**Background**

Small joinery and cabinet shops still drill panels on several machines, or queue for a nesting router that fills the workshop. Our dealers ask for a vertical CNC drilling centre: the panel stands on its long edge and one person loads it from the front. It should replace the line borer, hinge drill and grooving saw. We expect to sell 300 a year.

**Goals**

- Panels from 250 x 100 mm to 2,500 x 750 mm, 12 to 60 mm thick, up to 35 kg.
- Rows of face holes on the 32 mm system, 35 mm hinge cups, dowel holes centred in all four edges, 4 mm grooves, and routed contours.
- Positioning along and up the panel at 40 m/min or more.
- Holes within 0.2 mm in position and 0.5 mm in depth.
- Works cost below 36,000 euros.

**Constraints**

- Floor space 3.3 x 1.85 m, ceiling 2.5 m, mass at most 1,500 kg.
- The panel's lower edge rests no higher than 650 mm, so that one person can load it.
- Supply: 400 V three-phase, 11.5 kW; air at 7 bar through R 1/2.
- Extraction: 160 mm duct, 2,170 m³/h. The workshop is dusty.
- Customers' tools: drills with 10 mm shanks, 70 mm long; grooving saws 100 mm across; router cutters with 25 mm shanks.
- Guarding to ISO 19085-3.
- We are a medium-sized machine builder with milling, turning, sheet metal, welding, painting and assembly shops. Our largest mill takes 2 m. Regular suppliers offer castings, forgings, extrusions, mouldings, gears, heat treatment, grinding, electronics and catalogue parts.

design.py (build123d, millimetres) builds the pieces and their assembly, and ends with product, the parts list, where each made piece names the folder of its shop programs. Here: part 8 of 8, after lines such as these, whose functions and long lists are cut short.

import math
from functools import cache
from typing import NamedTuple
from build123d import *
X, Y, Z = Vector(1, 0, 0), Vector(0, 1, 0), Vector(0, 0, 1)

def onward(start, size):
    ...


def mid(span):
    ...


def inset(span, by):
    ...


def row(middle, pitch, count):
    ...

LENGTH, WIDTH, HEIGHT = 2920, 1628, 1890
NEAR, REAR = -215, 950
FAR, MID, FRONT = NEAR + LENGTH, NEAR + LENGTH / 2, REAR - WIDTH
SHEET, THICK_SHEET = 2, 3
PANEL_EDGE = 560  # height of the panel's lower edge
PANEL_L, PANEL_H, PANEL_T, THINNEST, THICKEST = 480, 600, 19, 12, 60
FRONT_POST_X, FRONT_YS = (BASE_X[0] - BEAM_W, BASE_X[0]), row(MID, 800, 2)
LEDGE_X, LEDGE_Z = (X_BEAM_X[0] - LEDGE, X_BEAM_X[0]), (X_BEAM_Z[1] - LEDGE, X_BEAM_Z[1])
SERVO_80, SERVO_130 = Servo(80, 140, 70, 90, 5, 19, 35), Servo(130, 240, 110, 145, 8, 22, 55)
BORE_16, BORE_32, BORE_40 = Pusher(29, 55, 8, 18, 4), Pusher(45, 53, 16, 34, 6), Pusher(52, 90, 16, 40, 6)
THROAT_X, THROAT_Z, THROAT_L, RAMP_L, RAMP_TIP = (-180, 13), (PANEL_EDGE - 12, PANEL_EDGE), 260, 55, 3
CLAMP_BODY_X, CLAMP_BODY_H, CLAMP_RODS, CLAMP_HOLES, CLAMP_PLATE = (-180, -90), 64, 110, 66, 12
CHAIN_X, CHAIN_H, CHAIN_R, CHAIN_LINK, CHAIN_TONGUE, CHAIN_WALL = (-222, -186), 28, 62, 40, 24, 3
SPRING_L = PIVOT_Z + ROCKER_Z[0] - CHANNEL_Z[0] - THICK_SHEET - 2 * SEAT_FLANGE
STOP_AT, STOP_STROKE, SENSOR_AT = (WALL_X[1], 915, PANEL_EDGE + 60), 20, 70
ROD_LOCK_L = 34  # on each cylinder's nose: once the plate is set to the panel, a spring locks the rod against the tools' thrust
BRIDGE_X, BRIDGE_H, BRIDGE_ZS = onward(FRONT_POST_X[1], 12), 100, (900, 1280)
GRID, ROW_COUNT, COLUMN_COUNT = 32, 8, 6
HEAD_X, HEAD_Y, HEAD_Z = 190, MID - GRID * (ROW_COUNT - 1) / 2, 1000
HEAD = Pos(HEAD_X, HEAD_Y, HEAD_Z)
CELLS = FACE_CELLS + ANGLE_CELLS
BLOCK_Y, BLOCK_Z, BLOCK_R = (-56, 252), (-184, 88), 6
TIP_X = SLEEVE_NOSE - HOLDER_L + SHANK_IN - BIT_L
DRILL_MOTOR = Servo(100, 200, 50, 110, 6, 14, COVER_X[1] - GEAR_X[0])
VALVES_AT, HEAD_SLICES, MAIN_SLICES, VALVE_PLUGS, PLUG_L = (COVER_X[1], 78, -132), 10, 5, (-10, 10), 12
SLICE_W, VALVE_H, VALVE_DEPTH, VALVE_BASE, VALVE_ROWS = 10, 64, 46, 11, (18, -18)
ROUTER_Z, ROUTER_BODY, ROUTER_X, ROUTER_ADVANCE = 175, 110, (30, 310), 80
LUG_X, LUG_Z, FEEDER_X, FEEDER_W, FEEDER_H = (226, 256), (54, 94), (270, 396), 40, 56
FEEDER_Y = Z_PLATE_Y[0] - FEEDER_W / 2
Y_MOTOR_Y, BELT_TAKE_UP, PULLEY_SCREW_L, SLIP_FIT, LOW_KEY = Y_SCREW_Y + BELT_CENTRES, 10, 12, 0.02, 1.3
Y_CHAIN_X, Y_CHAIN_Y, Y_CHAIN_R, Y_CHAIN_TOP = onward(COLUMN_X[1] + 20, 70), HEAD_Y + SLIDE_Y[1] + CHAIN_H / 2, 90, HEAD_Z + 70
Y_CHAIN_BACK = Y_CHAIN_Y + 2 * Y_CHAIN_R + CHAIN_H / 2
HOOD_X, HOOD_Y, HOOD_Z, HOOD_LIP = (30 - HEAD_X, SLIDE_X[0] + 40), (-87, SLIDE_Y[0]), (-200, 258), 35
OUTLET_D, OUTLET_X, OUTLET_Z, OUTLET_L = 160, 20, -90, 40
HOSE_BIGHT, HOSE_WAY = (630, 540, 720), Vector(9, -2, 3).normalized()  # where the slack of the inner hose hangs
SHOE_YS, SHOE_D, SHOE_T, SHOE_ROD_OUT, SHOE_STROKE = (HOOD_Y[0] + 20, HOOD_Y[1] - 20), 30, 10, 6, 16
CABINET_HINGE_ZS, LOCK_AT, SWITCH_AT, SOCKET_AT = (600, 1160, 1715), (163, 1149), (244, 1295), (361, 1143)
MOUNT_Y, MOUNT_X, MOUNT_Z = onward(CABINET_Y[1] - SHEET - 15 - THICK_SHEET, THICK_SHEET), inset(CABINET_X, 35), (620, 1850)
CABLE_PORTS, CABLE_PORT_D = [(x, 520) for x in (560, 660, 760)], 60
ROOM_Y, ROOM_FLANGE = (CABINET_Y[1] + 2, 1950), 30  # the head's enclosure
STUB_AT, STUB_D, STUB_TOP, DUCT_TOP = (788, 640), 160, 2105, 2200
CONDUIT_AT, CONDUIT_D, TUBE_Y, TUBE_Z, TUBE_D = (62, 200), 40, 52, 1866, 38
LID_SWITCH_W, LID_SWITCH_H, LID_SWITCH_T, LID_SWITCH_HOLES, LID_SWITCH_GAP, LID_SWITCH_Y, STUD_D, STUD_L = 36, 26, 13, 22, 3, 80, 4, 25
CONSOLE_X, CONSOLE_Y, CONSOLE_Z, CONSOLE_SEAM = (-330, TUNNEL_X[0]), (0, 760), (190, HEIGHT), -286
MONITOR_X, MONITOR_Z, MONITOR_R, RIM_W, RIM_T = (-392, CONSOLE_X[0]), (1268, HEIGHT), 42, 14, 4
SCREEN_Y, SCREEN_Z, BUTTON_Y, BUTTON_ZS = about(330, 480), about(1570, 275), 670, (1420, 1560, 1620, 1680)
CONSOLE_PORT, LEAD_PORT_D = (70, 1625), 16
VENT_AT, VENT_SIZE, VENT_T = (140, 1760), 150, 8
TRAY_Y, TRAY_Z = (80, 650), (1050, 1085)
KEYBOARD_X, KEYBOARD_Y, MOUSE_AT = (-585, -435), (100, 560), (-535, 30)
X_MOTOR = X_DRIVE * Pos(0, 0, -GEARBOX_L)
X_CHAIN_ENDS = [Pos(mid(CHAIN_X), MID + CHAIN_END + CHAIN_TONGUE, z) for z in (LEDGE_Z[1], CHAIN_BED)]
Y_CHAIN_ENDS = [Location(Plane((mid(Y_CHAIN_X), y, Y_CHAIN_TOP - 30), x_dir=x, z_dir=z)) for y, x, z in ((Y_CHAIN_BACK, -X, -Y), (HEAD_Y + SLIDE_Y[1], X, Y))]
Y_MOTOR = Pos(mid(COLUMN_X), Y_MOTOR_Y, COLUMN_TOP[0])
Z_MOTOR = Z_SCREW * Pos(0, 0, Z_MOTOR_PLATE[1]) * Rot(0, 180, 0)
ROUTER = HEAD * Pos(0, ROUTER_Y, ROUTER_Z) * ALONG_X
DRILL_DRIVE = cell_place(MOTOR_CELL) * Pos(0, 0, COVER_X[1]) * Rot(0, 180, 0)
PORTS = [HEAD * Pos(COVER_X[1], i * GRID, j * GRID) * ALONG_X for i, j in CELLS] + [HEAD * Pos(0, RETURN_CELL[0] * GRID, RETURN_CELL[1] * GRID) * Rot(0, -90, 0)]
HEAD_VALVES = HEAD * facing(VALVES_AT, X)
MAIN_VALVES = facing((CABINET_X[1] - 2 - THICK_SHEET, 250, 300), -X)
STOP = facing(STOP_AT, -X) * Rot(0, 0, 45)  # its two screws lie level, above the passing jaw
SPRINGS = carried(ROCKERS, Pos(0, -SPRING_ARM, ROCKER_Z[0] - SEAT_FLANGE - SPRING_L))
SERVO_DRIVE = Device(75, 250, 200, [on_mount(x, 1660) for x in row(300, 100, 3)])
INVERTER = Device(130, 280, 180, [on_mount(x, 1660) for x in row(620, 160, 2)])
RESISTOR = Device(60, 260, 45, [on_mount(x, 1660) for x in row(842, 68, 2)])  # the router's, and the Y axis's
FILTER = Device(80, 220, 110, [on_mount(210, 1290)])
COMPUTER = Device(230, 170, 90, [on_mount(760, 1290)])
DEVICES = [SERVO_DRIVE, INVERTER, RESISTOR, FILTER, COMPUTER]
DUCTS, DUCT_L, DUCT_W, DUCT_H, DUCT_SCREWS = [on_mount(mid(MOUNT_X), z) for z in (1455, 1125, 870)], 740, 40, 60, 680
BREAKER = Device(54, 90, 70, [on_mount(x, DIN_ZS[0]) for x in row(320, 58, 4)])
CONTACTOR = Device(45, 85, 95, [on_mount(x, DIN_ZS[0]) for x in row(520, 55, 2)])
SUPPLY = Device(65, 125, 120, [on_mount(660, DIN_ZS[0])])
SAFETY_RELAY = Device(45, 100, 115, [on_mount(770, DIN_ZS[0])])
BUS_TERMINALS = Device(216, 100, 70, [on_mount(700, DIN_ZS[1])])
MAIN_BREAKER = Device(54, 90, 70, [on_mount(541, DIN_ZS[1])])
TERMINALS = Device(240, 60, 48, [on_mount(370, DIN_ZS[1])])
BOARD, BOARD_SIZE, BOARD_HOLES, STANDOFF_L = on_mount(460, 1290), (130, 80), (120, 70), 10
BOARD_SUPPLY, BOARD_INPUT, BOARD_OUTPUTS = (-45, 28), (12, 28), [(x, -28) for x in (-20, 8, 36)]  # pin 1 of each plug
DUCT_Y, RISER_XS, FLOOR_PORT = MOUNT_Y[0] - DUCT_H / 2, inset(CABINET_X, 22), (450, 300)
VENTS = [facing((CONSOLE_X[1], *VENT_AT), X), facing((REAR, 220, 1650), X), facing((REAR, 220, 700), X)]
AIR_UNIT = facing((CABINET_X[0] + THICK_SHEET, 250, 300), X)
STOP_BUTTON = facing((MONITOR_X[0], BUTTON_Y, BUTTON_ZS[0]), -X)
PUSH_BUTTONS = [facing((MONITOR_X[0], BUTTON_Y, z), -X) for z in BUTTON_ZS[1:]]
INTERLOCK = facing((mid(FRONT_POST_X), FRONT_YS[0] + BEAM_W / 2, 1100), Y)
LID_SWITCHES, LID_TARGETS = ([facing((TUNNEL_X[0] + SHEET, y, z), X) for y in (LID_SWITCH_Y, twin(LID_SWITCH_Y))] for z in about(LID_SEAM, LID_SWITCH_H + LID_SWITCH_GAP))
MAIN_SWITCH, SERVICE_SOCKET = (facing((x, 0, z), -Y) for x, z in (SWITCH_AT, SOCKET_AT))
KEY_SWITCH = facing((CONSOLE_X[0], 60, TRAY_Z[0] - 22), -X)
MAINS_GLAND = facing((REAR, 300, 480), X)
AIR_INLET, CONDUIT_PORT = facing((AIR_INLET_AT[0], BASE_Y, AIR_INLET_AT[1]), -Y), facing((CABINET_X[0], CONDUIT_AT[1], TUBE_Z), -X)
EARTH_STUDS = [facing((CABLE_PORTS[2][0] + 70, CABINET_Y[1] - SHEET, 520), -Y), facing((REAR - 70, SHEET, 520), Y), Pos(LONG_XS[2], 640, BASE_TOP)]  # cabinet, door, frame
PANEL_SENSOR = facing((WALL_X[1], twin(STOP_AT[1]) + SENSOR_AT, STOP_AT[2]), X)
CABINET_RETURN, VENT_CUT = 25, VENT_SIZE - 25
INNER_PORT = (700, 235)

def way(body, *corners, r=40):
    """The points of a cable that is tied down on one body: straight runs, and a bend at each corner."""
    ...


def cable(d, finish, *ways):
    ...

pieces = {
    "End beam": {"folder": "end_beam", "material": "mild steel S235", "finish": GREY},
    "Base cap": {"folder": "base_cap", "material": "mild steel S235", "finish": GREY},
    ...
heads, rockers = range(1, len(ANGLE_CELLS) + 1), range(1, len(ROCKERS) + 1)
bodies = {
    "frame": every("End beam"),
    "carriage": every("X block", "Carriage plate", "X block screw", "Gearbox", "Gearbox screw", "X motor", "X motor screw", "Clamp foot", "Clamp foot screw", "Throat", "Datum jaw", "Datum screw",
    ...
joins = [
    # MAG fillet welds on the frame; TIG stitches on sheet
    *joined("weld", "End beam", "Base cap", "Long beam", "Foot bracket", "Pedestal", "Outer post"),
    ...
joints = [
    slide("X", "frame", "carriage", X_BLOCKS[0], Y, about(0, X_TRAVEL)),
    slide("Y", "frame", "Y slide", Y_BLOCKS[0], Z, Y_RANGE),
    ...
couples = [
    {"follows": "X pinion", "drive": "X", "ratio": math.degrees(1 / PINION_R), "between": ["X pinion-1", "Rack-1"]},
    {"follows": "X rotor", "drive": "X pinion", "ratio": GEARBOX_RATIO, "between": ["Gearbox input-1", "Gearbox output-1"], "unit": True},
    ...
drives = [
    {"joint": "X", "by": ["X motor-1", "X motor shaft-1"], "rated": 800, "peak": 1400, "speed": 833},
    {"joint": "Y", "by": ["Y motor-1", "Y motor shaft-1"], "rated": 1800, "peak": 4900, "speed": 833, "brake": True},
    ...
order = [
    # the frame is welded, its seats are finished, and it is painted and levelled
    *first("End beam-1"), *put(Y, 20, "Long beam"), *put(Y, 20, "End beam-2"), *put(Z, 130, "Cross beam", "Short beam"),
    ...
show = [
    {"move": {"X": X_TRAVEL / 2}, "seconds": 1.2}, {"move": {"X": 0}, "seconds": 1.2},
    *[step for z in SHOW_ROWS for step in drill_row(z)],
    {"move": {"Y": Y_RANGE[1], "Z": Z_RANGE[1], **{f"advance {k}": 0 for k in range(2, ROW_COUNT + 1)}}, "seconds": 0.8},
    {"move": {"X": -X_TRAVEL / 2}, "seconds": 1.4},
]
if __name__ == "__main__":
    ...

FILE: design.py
    # Supply rails
    #   400 V, three phases, 11.5 kW: mains gland, main isolator, terminal row, 25 A breaker, filter, two contactors in series, then a 16 A breaker for the three servo drives and one for each inverter
    #   24 V, 10 A, from the power supply, which has its own breaker: computer, bus terminals, safety relay, interface board, valve terminals, touch screen
    #   earth: from the terminal row to a stud each on cabinet, door and frame, and in each motor's cable
    #   air, 7 bar: inlet, filter regulator with pressure switch, then the valve terminals in the plinth (clamp, stop, counter plate at 2 bar, shoes at 3 bar, release of the rod locks) and on the head (spindles, their return, router)
    # Drivers, inputs and their cables
    #   X motor and its absolute encoder: servo drive 1 (18 A peak), 4 x 1.5 and an encoder cable, through the X chain
    #   Y motor and its absolute encoder: servo drive 2 (18 A peak), 4 x 2.5 and an encoder cable, up the rear wall; braking resistor 2 takes the energy of the sinking head
    #   Y brake, 0.8 A: interface board J3, 2 x 0.75 beside the motor's cable; its release signal reaches J2 through a contact of the safety relay
    #   Z motor and its absolute encoder: servo drive 3 (18 A peak), 4 x 1.5 and an encoder cable, through the Y chain
    #   drill motor and router, each with its thermistor: inverters 1 and 2, 4 x 2.5 + 2, through the Y chain and a loop to the head
    #   valve terminals: 24 V and fieldbus from the bus terminals, to the head through the Y chain
    #   clamp switch (X chain), stop switch and panel sensor (conduit), pressure switch: inputs of the bus terminals
    #   emergency stop (cable tube), door interlock and both lid switches: two channels each, in series to the safety relay, which opens both contactors, sets safe torque off and lets the Y brake fall
    #   guard lock magnet, 0.4 A: interface board J4; three fans, 0.6 A: interface board J5
    #   push buttons and key switch: inputs of the bus terminals; touch screen and keyboard: the computer; all through the cable tube
    POWER, SIGNAL, PLAIN, AIR, EARTH = "#e2711d plastic", "#7a4fa0 plastic", "#6f7477 plastic", "#2f6fd0 plastic", "#b9c22e plastic"
    point = lambda place, *at: (place * Pos(*at)).position
    lane = lambda corners, *shift: [Vector(c) + shift for c in corners]
    servo, inverter, terminal_row, bus, relay = SERVO_DRIVE.places, INVERTER.places, TERMINALS.places[0], BUS_TERMINALS.places[0], SAFETY_RELAY.places[0]
    back = lambda corners: corners[::-1]

    def plug(device, place, x=0, end=-1):
        """Out of a device's plug or terminal, and into the nearest wiring duct."""
        screwed_on = device in DEVICES
        start = point(place, x, end * (device.height / 2 - (22 if screwed_on else 8)), device.depth + 12 if screwed_on else 0.72 * device.depth)
        return ducted(start)

    def ducted(start):
        z = min((duct.position.Z for duct in DUCTS), key=lambda z: abs(z - start.Z))
        y = min(start.Y - 35, MOUNT_Y[0] - DUCT_H - 25)
        return [start, Vector(start.X, y, start.Z), Vector(start.X, y, z), Vector(start.X, DUCT_Y, z)]

    def linked(a, b, side=RISER_XS[0]):
        """Along the ducts from one device to another."""
        return a + [Vector(side, DUCT_Y, end[-1].Z) for end in (a, b) if a[-1].Z != b[-1].Z] + back(b)

    def leaving(a, port, *shift):
        """From a device down the riser, and out through a grommet."""
        (x, z), side = CABLE_PORTS[port], RISER_XS[1]
        return a + [Vector(side, DUCT_Y, a[-1].Z)] + lane([(side - 10, DUCT_Y - 20, z + 60), (x, DUCT_Y - 20, z + 60), (x, DUCT_Y - 20, z), (x, ROOM_Y[0] + 90, z)], *shift)

    def rising(a, y, *shift):
        """From a device up the riser, and out through the cabinet's side."""
        x = RISER_XS[0]
        return a + [Vector(x, DUCT_Y, a[-1].Z), Vector(x, DUCT_Y, TUBE_Z - 60), Vector(x + 45, 300, TUBE_Z - 20)] + lane([(x + 45, y, TUBE_Z)], *shift)

    def to_plinth(a, x):
        return a + [Vector(x, DUCT_Y, a[-1].Z), Vector(x, FLOOR_PORT[1], a[-1].Z), Vector(x, FLOOR_PORT[1], 340)]

    def motor_plug(motor, place, k):
        """Into a motor's power (0) or encoder (1) plug."""
        return [point(place, motor.flange / 2 + out, 0, -motor.length * (0.68, 0.89)[k]) for out in (58, 22)]

    on_board = lambda spot: ducted(point(BOARD, spot[0] + 2.5, spot[1], STANDOFF_L + 10))
    low_z, rear_x, front_x = INNER_PORT[1], REAR - 40, FRONT_POST_X[1] - 36
    under_beam = [(CABLE_PORTS[0][0], ROOM_Y[0] + 90, low_z), (CABLE_PORTS[0][0], INNER_PORT[0], low_z), (-192, INNER_PORT[0], low_z), (-192, 980, low_z), (front_x, 980, low_z)]
    along_rear = lambda port: [(CABLE_PORTS[port][0], ROOM_Y[0] + 90, 300), (rear_x, ROOM_Y[0] + 90, 300), (rear_x, Y_CHAIN_BACK - CHAIN_H / 2, 300)]
    chain_mouth = lambda end, y: point(end, 0, y, CHAIN_H / 2 + 1)
    x_fixed = [(front_x, 980, LEDGE_Z[1] + CHAIN_H / 2 + 1), chain_mouth(X_CHAIN_ENDS[0], -110), chain_mouth(X_CHAIN_ENDS[0], CHAIN_LINK)]
    x_moving = [chain_mouth(X_CHAIN_ENDS[1], CHAIN_LINK), chain_mouth(X_CHAIN_ENDS[1], -70), chain_mouth(X_CHAIN_ENDS[1], -70) + Z * 110]
    y_fixed = [chain_mouth(Y_CHAIN_ENDS[0], -140) + X * (rear_x - mid(Y_CHAIN_X)), chain_mouth(Y_CHAIN_ENDS[0], -140), chain_mouth(Y_CHAIN_ENDS[0], CHAIN_LINK)]
    y_moving = [chain_mouth(Y_CHAIN_ENDS[1], CHAIN_LINK), chain_mouth(Y_CHAIN_ENDS[1], -205)]
    over_slide = [y_moving[1] + (70, -110, 0), y_moving[1] + (70, -190, 0)]

    def to_carriage(start, shift, *end):
        return way("frame", *start, *lane(under_beam[1:] + x_fixed, *shift)) + way("carriage", *lane(x_moving, *shift), *end)

    def to_slide(start, port, dx, *end):
        return way("frame", *start, *lane(along_rear(port)[1:], 0, dx / 3, dx), *lane(y_fixed[:1], 0, dx / 3, 0), *lane(y_fixed[1:], dx, 0, 0)) + way("Y slide", *lane(y_moving, dx, 0, 0), *end)

    def to_console(start, dy, dz, *end):
        inside = [(CONSOLE_X[1] - 45, TUBE_Y + dy, TUBE_Z + dz), (CONSOLE_X[1] - 45, TUBE_Y + dy, 1690)]
        return way("frame", *rising(start, TUBE_Y, 0, dy, dz), *inside, r=22) + way("console door", (CONSOLE_X[0] + 25, 95 + dy, 1560 + 4 * dz), *end, r=22)

    def by_conduit(start, dy, *end):
        return way("frame", *rising(start, CONDUIT_AT[1], 0, dy, 0), (CONDUIT_AT[0], CONDUIT_AT[1] + dy, TUBE_Z), *end, r=18)

    down = lambda a, *shift: leaving(a, 0, *shift) + lane(under_beam[:1], *shift)
    rear = lambda a, port, *shift: leaving(a, port, *shift) + lane(along_rear(port)[:1], *shift)
    valve = lambda place, slices, k: [point(place, row(0, SLICE_W, slices)[k // 2], VALVE_ROWS[k % 2], VALVE_DEPTH + out) for out in (0, 30)]
    head_valve, main_valve = (lambda k: valve(HEAD_VALVES, HEAD_SLICES, k)), (lambda k: valve(MAIN_VALVES, MAIN_SLICES, k))
    valve_plug = lambda place, k: [point(place, VALVE_PLUGS[k], 0, VALVE_DEPTH + out) for out in (54, PLUG_L)]  # the bus (0) or the air supply (1)
    from_plinth = lambda k, x: main_valve(k) + [(x, main_valve(k)[1].Y, low_z), (x, ROOM_Y[0] + 90, low_z)]
    earth_terminal = lambda k: [point(terminal_row, 116 - 8 * k, -22, out) for out in (34.5, 70)]
    earth_stud = lambda k, out: [point(EARTH_STUDS[k], 0, 0, z) for z in (out, 8)]
    stop_port = lambda x, y, depth: [point(STOP, x * out, y * out, -depth) for out in (BORE_32.side / 2 + 45, BORE_32.side / 2)]
    counter_ports = inset(onward(BRIDGE_X[1], BORE_40.length), 14)
    lock_port = lambda k, y, side: [(BRIDGE_X[1] + BORE_40.length + ROD_LOCK_L / 2, y, BRIDGE_ZS[k] + side * (BORE_40.side / 2 + out)) for out in (32, 0)]
    lock_link = [lock_port(0, MID + 12, 1), lock_port(1, MID + 12, -1)]
    pole = lambda y: [point(MAIN_SWITCH, 0, y, -85 - out) for out in (0, 55)]
    by_hinge = lambda z: [(REAR - 160, 140, z)]
    head_loop = lambda x, y, z: point(HEAD, x, y, z)
    shoe_port = lambda k, x: [head_loop(HOOD_X[0] + SHEET + x, SHOE_YS[k], BORE_16.side / 2 + out) for out in (60, 0)]
    drill_plug, router_plug = motor_plug(DRILL_MOTOR, DRILL_DRIVE, 0), [point(ROUTER, 0, -ROUTER_BODY / 2 - out, ROUTER_X[1] + 15) for out in (60, 20)]
    screen_back = lambda y: [(CONSOLE_X[0] + 25, y, mid(SCREEN_Z) - 60), (MONITOR_X[0] + SHEET + 40, y, mid(SCREEN_Z) - 60)]
    button_back = lambda place, depth: [(CONSOLE_X[0] + 25, BUTTON_Y - 90, place.position.Z), point(place, 0, 0, -depth - 40), point(place, 0, 0, -depth)]
    fan_back = lambda k: [point(VENTS[k], 0, 0, -45 - out) for out in (30, 0)]

    def air_line(k):
        """From a valve on the head to its piston. The row is fed over the motor."""
        start, port = head_valve(k), PORTS[k]
        x = start[1].X + 2 * (k % 5)
        over = [(x, HEAD_Y + 4 * GRID - 6, HEAD_Z + 12)] * (5 <= k < ROW_COUNT)
        return way("head", start[0], (x, *tuple(start[0])[1:]), *over, (x, *tuple(port.position)[1:]), point(port, 0, 0, 16), r=14)

    cables = [
        # mains and earth
        cable(17, PLAIN, way("frame", (1060, 1400, 9), (1060, 780, 9), (1030, 560, 900), (1020, 200, 970), (1160, 180, 900), (1170, 180, 720), (1050, 170, 480), point(MAINS_GLAND, 0, 0, 100), point(MAINS_GLAND, 0, 0, -110), (REAR - 110, 230, 760), r=110),
              way("cabinet door", *by_hinge(1100), (REAR - 220, 140, SWITCH_AT[1] + 26), *back(pole(26)), r=52)),
        cable(12, PLAIN, way("cabinet door", *pole(-26), (REAR - 260, 140, SWITCH_AT[1] - 26), *lane(by_hinge(1080), -60, 0, 0)), way("frame", (REAR - 170, 240, 820), (500, 240, 640), (300, 290, 700), point(terminal_row, -100, -22, 70), point(terminal_row, -100, -22, 34.5))),
        cable(4, EARTH, way("frame", *earth_terminal(0), *earth_stud(0, 60))),
        cable(4, EARTH, way("frame", *earth_terminal(1), point(EARTH_STUDS[0], 0, 0, 120) + Z * 40), way("cabinet door", *earth_stud(1, 80))),
        cable(4, EARTH, way("frame", *earth_terminal(2), *leaving([earth_terminal(2)[1]], 1, 0, 0, -14)[2:], *earth_stud(2, 80))),
        # cabinet
        *[cable(d, finish, way("frame", *linked(a, b), r=25)) for d, finish, a, b in (
            (10, PLAIN, plug(TERMINALS, terminal_row, -100, 1), plug(MAIN_BREAKER, MAIN_BREAKER.places[0], 0, 1)),
            (10, PLAIN, plug(MAIN_BREAKER, MAIN_BREAKER.places[0]), plug(FILTER, FILTER.places[0])),
            (10, PLAIN, plug(FILTER, FILTER.places[0], 0, 1), plug(CONTACTOR, CONTACTOR.places[0], 6, 1)),
            (10, PLAIN, plug(CONTACTOR, CONTACTOR.places[0], 6), plug(CONTACTOR, CONTACTOR.places[1], 6)),
            *[(8, PLAIN, plug(CONTACTOR, CONTACTOR.places[1], 6, 1), plug(BREAKER, place)) for place in BREAKER.places[:3]],
            *[(8, PLAIN, plug(BREAKER, BREAKER.places[0], 0, 1), plug(SERVO_DRIVE, place, -20)) for place in servo],
            *[(8, PLAIN, plug(BREAKER, breaker, 0, 1), plug(INVERTER, place, -40)) for breaker, place in zip(BREAKER.places[1:], inverter)],
            (8, PLAIN, plug(TERMINALS, terminal_row, -40, 1), plug(BREAKER, BREAKER.places[3])),
            (8, PLAIN, plug(BREAKER, BREAKER.places[3], 0, 1), plug(SUPPLY, SUPPLY.places[0], -26, 1)),
            (6, PLAIN, plug(INVERTER, inverter[1], 45), plug(RESISTOR, RESISTOR.places[0])),
            *[(5, AIR, plug(SUPPLY, SUPPLY.places[0], 26), b) for b in (plug(COMPUTER, COMPUTER.places[0], -90), plug(BUS_TERMINALS, bus, -102, 1), plug(SAFETY_RELAY, relay, -17), on_board(BOARD_SUPPLY))],
            *[(4, AIR, plug(SAFETY_RELAY, relay, -17, 1), plug(CONTACTOR, place, -17, 1)) for place in CONTACTOR.places],
            *[(4, AIR, plug(SAFETY_RELAY, relay, -6, 1), plug(device, place, 22)) for device in (SERVO_DRIVE, INVERTER) for place in device.places],
            (5, PLAIN, plug(BUS_TERMINALS, bus, -78, 1), on_board(BOARD_INPUT)),
            (4, AIR, plug(SAFETY_RELAY, relay, 6, 1), on_board(BOARD_INPUT)),
            (6, SIGNAL, plug(COMPUTER, COMPUTER.places[0], -60), plug(BUS_TERMINALS, bus, -90, 1)),
            *[(6, SIGNAL, plug(COMPUTER, COMPUTER.places[0], -60, 1), plug(device, place, 12)) for device in (SERVO_DRIVE, INVERTER) for place in device.places])],
        *[cable(4, AIR, way("frame", *on_board(BOARD_OUTPUTS[2]), (RISER_XS[1], DUCT_Y, DUCTS[1].position.Z), (RISER_XS[1] - 45, 310, VENTS[k].position.Z), *fan_back(k))) for k in (1, 2)],
        cable(CHAIN_H - 8, "black plastic", way("frame", *x_fixed[1:])[1:], way("carriage", *x_moving[:2])[:1]),
        *[cable(d, finish, to_carriage(down(plug(SERVO_DRIVE, servo[0], 10 * k - 8), dx, 0, 0), (dx, 0, -3), (mid(CHAIN_X) + dx, *tuple(motor_plug(SERVO_80, X_MOTOR, k)[1])[1:]), motor_plug(SERVO_80, X_MOTOR, k)[1]))
          for k, d, finish, dx in ((0, 9, POWER, -9), (1, 7, SIGNAL, 0))],
        cable(4, PLAIN, to_carriage(down(plug(BUS_TERMINALS, bus, 6, 1), 9, 0, 0), (9, 0, -3), (CLAMP_BODY_X[0] + 45, MID - 50, 635), (CLAMP_BODY_X[0] + 45, MID - 10, THROAT_Z[1] + CLAMP_BODY_H))),
        *[cable(6, AIR, to_carriage(from_plinth(k, CABLE_PORTS[0][0] + 20), (dx, 0, 6), (x, MID + 8, 660), (x, MID + 8, THROAT_Z[1] + CLAMP_BODY_H))) for k, dx, x in ((0, -5, CLAMP_BODY_X[0] + 10), (1, 5, CLAMP_BODY_X[1] - 10))],
        # Y motor and its brake
        *[cable(d, finish, way("frame", *rear(start, 1, dx, 0, 0), *lane(along_rear(1)[1:2], 0, 0, dx), (rear_x, Y_MOTOR_Y + dx, 300 + dx), (rear_x, Y_MOTOR_Y + dx, motor_plug(SERVO_130, Y_MOTOR, k)[0].Z), *motor_plug(SERVO_130, Y_MOTOR, k)))
          for k, d, finish, dx, start in ((0, 11, POWER, -14, plug(SERVO_DRIVE, servo[1], -8)), (1, 7, SIGNAL, 0, plug(SERVO_DRIVE, servo[1], 2)), (0, 5, PLAIN, 12, on_board(BOARD_OUTPUTS[0])))],
        # Y slide and head
        *[cable(CHAIN_H - 8, "black plastic", way("frame", *lane(y_fixed[1:], dx, 0, 0))[1:], way("Y slide", *lane(y_moving, dx, 0, 0))[:1]) for dx in (-21, 0, 21)],
        *[cable(d, finish, to_slide(rear(plug(SERVO_DRIVE, servo[2], 10 * k - 8), 2, dx - 20, 0, 12), 2, dx, motor_plug(SERVO_80, Z_MOTOR, k)[0] + Z * 95, motor_plug(SERVO_80, Z_MOTOR, k)[1]))
          for k, d, finish, dx in ((0, 9, POWER, 26), (1, 7, SIGNAL, 16))],
        cable(11, POWER, to_slide(rear(plug(INVERTER, inverter[0], -15), 2, -12, 0, 0), 2, -25, *lane(over_slide, -12, 0, 0)), way("head", head_loop(400, 100, 80), head_loop(330, 100, 45), *drill_plug)),
        cable(11, POWER, to_slide(rear(plug(INVERTER, inverter[1], -15), 2, 0, 0, -4), 2, -13, *over_slide), way("router slide", router_plug[0] + X * 60, *router_plug)),
        cable(7, SIGNAL, to_slide(rear(plug(BUS_TERMINALS, bus, -54, 1), 2, 12, 0, 0), 2, -3, *lane(over_slide, 10, 0, 0)), way("head", head_loop(380, 70, 20), head_loop(300, 70, -132), *valve_plug(HEAD_VALVES, 0))),
        cable(8, AIR, to_slide([point(AIR_UNIT, 35, 0, 27), point(AIR_UNIT, 280, 0, 27), (rear_x - 120, ROOM_Y[0] + 110, 300)], 2, 6, *lane(over_slide, 20, 0, 0)),
              way("head", head_loop(390, 90, 10), head_loop(310, 90, -132), *valve_plug(HEAD_VALVES, 1))),
        *[cable(4, AIR, air_line(k)) for k in range(len(CELLS))],
        cable(4, AIR, way("head", *head_valve(17), head_loop(215, 160, BLOCK_Z[0] - 7), head_loop(-32, 160, BLOCK_Z[0] - 7), point(PORTS[-1], 0, 0, 32), point(PORTS[-1], 0, 0, 16), r=14)),
        *[cable(4, AIR, way("head", head_valve(k)[0], *[head_loop(x, head_valve(k)[0].Y - HEAD_Y, up) for up in (head_valve(k)[0].Z - HEAD_Z, z)], head_loop(x, FEEDER_Y, z), head_loop(port, FEEDER_Y, z),
                            head_loop(port, FEEDER_Y, mid(LUG_Z) - FEEDER_H / 2), r=14)) for k, x, z, port in ((18, FEEDER_X[1] - 11, 16, FEEDER_X[1] - 11), (19, 365, 26, FEEDER_X[0] + 12))],
        cable(4, AIR, to_slide(from_plinth(6, CABLE_PORTS[1][0]), 2, 11, head_loop(mid(Y_CHAIN_X) - HEAD_X, SHOE_YS[1] + 8, 235), head_loop(-90, SHOE_YS[1] + 8, 235), *shoe_port(1, 40))),
        cable(4, AIR, way("Y slide", *back(shoe_port(1, 14)), *[head_loop(HOOD_X[0] + SHEET + 14, y, HOOD_Z[1] - 8) for y in SHOE_YS[::-1]], *shoe_port(0, 14), r=14)),
        # The inner extraction hose, 1.95 m of spiral polyurethane, hangs in a bight; with the head at the bottom it needs 1.8 m.
        cable(OUTLET_D - 2 * SHEET - 1, "#a8947f plastic", [["Y slide", list(head_loop(OUTLET_X, HOOD_Y[0] - OUTLET_L, OUTLET_Z)), list(-Y)]],
              [["frame", list(HOSE_BIGHT), list(HOSE_WAY)], ["frame", [*STUB_AT, HEIGHT - OUTLET_L], list(Z)]]),
        # plinth, stop, counter-pressure unit, door interlock and lid switches
        cable(12, AIR, way("frame", point(AIR_INLET, 0, 0, -25), point(AIR_INLET, 0, 0, -70), point(AIR_UNIT, -85, 0, 27), point(AIR_UNIT, -35, 0, 27))),
        cable(10, AIR, way("frame", point(AIR_UNIT, 35, 0, 27), point(AIR_UNIT, 110, 0, 27), point(MAIN_VALVES, 0, 0, 160) + Y * 110, *valve_plug(MAIN_VALVES, 1))),
        cable(6, SIGNAL, way("frame", *to_plinth(plug(BUS_TERMINALS, bus, -42, 1), FLOOR_PORT[0] + 10), *valve_plug(MAIN_VALVES, 0))),
        cable(4, PLAIN, way("frame", *to_plinth(plug(BUS_TERMINALS, bus, -30, 1), FLOOR_PORT[0] - 10), point(AIR_UNIT, 0, 0, 110), point(AIR_UNIT, 0, 0, 62))),
        *[cable(4, AIR, way("frame", *from_plinth(2 + k, 520 + 8 * k), *[(x, INNER_PORT[0] + 60 + 8 * k, z) for x, z in ((520 + 8 * k, low_z), (STOP_AT[0] + depth, low_z), (STOP_AT[0] + depth, 480))], *stop_port(0, 1, depth)))
          for k, depth in enumerate((44, 14))],
        *[cable(6, AIR, way("frame", *from_plinth(4 + k, 500 - 20 * k), *lane([(500 - 20 * k, INNER_PORT[0], low_z), *under_beam[2:]], 0, -20 - 12 * k, 14), (front_x, MID + 20 * k - 10, 330), (front_x, MID + 20 * k - 10, BRIDGE_ZS[0] - 75),
                            (x, MID + 20 * k - 10, BRIDGE_ZS[0] - 75), (x, MID + 20 * k - 10, BRIDGE_ZS[0] - BORE_40.side / 2), r=22)) for k, x in enumerate(counter_ports)],
        *[cable(6, AIR, way("frame", *[(x, MID, z) for z in inset(BRIDGE_ZS, BORE_40.side / 2)])) for x in counter_ports],
        cable(4, AIR, way("frame", *from_plinth(8, 460), *lane([(460, INNER_PORT[0], low_z), *under_beam[2:]], 0, -44, 14), (front_x, MID, 310), (front_x, MID, lock_port(0, MID, -1)[0][2]), *lock_port(0, MID, -1), r=22)),
        cable(4, AIR, way("frame", *back(lock_link[0]), *[(mid(counter_ports), *port[0][1:]) for port in lock_link], *lock_link[1], r=22)),
        cable(4, PLAIN, by_conduit(plug(BUS_TERMINALS, bus, 18, 1), 4, (CONDUIT_AT[0], CONDUIT_AT[1] + 4, STOP_AT[2] + 60), *stop_port(-1, 0, CONDUIT_AT[0] - STOP_AT[0]))),
        cable(4, PLAIN, by_conduit(plug(BUS_TERMINALS, bus, 30, 1), -4, (CONDUIT_AT[0], CONDUIT_AT[1] - 4, low_z + 30), (0, 320, low_z + 30), (0, 1720, low_z + 30), (50, 1720, low_z + 30), point(PANEL_SENSOR, 0, 0, 45) + Y * 80, point(PANEL_SENSOR, 0, 0, 45), point(PANEL_SENSOR, 0, 0, 13 + PLUG_L))),
        *[cable(6, PLAIN, way("frame", *down(start, dx, 0, 14), *lane(under_beam[1:], dx, -40, -14), (front_x + dx, INTERLOCK.position.Y + 15, 960), (front_x + dx, INTERLOCK.position.Y + 15, INTERLOCK.position.Z - 55)))
          for start, dx in ((plug(SAFETY_RELAY, relay, 6), -8), (on_board(BOARD_OUTPUTS[1]), 4))],
        *[cable(5, PLAIN, way("frame", *down(plug(SAFETY_RELAY, relay, terminal), dx, 0, -14), *lane(under_beam[1:], dx, -56, -14), (front_x + dx, under_beam[-1][1] - 56, end.Z), (end.X, under_beam[-1][1] - 56, end.Z), end, r=22))
          for terminal, dx, end in ((-6, -10, point(LID_SWITCHES[0], LID_SWITCH_W / 2, 0, LID_SWITCH_T / 2)), (17, -2, point(LID_SWITCHES[1], -LID_SWITCH_W / 2, 0, LID_SWITCH_T / 2)))],
        # the Y axis's braking resistor
        cable(6, PLAIN, way("frame", *linked(plug(SERVO_DRIVE, servo[1], 16), plug(RESISTOR, RESISTOR.places[1])), r=25)),
        # console
        cable(7, "black plastic", to_console(plug(COMPUTER, COMPUTER.places[0], 0, 1), -7, 0, *screen_back(200))),
        cable(5, AIR, to_console(plug(SUPPLY, SUPPLY.places[0], 13, 1), 0, 0, *screen_back(240))),
        cable(6, PLAIN, to_console(plug(SAFETY_RELAY, relay, 17, 1), 7, 0, *button_back(STOP_BUTTON, 45))),
        cable(5, PLAIN, to_console(plug(BUS_TERMINALS, bus, 42, 1), -3, 7, *button_back(PUSH_BUTTONS[0], 40))),
        *[cable(4, PLAIN, way("console door", *back(button_back(a, 40)[1:]), *button_back(b, 40)[1:], r=20)) for a, b in zip(PUSH_BUTTONS, PUSH_BUTTONS[1:])],
        cable(4, PLAIN, to_console(plug(BUS_TERMINALS, bus, 54, 1), 4, 7, (CONSOLE_X[0] + 25, 110, 1200), point(KEY_SWITCH, 0, 0, -60), point(KEY_SWITCH, 0, 0, -30))),
        cable(4, "black plastic", way("console door", (KEYBOARD_X[1], mid(TRAY_Y), TRAY_Z[1] + 8), (KEYBOARD_X[1] + 40, mid(TRAY_Y), TRAY_Z[1] + 8), (CONSOLE_X[0] - 30, mid(TRAY_Y), TRAY_Z[1] + 30), (CONSOLE_X[0] + 25, mid(TRAY_Y), TRAY_Z[1] + 30), *screen_back(mid(TRAY_Y)))),
        cable(4, AIR, way("frame", *rising(on_board(BOARD_OUTPUTS[2]), TUBE_Y, 0, 0, -7), (CONSOLE_X[1] - 30, TUBE_Y, TUBE_Z - 7), (CONSOLE_X[1] - 30, TUBE_Y, VENT_AT[1]), (CONSOLE_X[1] - 30, VENT_AT[0] - VENT_CUT / 2, VENT_AT[1]), r=14)),
        cable(6, SIGNAL, way("cabinet door", point(SERVICE_SOCKET, 0, 0, -35), point(SERVICE_SOCKET, 0, 0, -110), (REAR - 200, 110, SOCKET_AT[1])), way("frame", *back(plug(COMPUTER, COMPUTER.places[0], 60)[:2]))),
        # the computer's network lead; its free end is coiled behind the console
        cable(5, "#dcdcd8 plastic", way("frame", *rising(plug(COMPUTER, COMPUTER.places[0], 60, 1), TUBE_Y, 0, -6, -7), (CONSOLE_X[1] - 35, TUBE_Y - 6, TUBE_Z - 7), (CONSOLE_X[1] - 35, TUBE_Y - 6, CONSOLE_PORT[1] + 60), r=22),
              way("frame", (CONSOLE_X[1] - 35, CONSOLE_PORT[0], CONSOLE_PORT[1] + 25), (CONSOLE_X[1] - 35, *CONSOLE_PORT), (CONSOLE_X[1] + 18, *CONSOLE_PORT),
                                        *[(CONSOLE_X[1] + 16 + 3 * k, CONSOLE_PORT[0] + dy, CONSOLE_PORT[1] + dz) for k in range(3) for dy, dz in ((-45, 15), (-40, 115), (55, 115), (60, 15))], r=45)),
    ]

    product = {
        "name": "Vertical CNC drilling centre", "yearly": 300, "pieces": pieces, "bodies": bodies, "joins": joins, "joints": joints, "couples": couples, "drives": drives,
        "stops": [{"joint": f"rocker {k}", "at": 0, "between": [f"Rocker-{k}", f"Rocker pin-{2 * k}"]} for k in rockers],
        "followers": [{"joint": f"rocker {k}", "between": [f"Roller-{k}", "Throat-1"], "toward": -1} for k in rockers],
        "springs": [{"copy": f"Roller spring-{k}", "from": ["frame", list(SPRINGS[k - 1].position)], "to": [f"rocker {k}", list(SPRINGS[k - 1].position + Z * SPRING_L)]} for k in rockers],
        "tools": [{"on": "Throat-1", "at": [-PANEL_T / 2, MID, PANEL_EDGE], "payload_kg": 35},
                  {"on": "Router cutter-1", "at": list((ROUTER * Pos(0, 0, TIP_X + 2)).position), "payload_kg": 1}],
        "tolerances": {"together": [["Guide plate", "Barrel block"], ["Barrel block", "Gear case"], ["Gear case", "Gear cover"]]},
        "cables": cables, "order": order, "show": show,
        "spec": {"size": [WIDTH, LENGTH, None], "grams": 1250000, "volts": 400, "watts": 11500},
    }
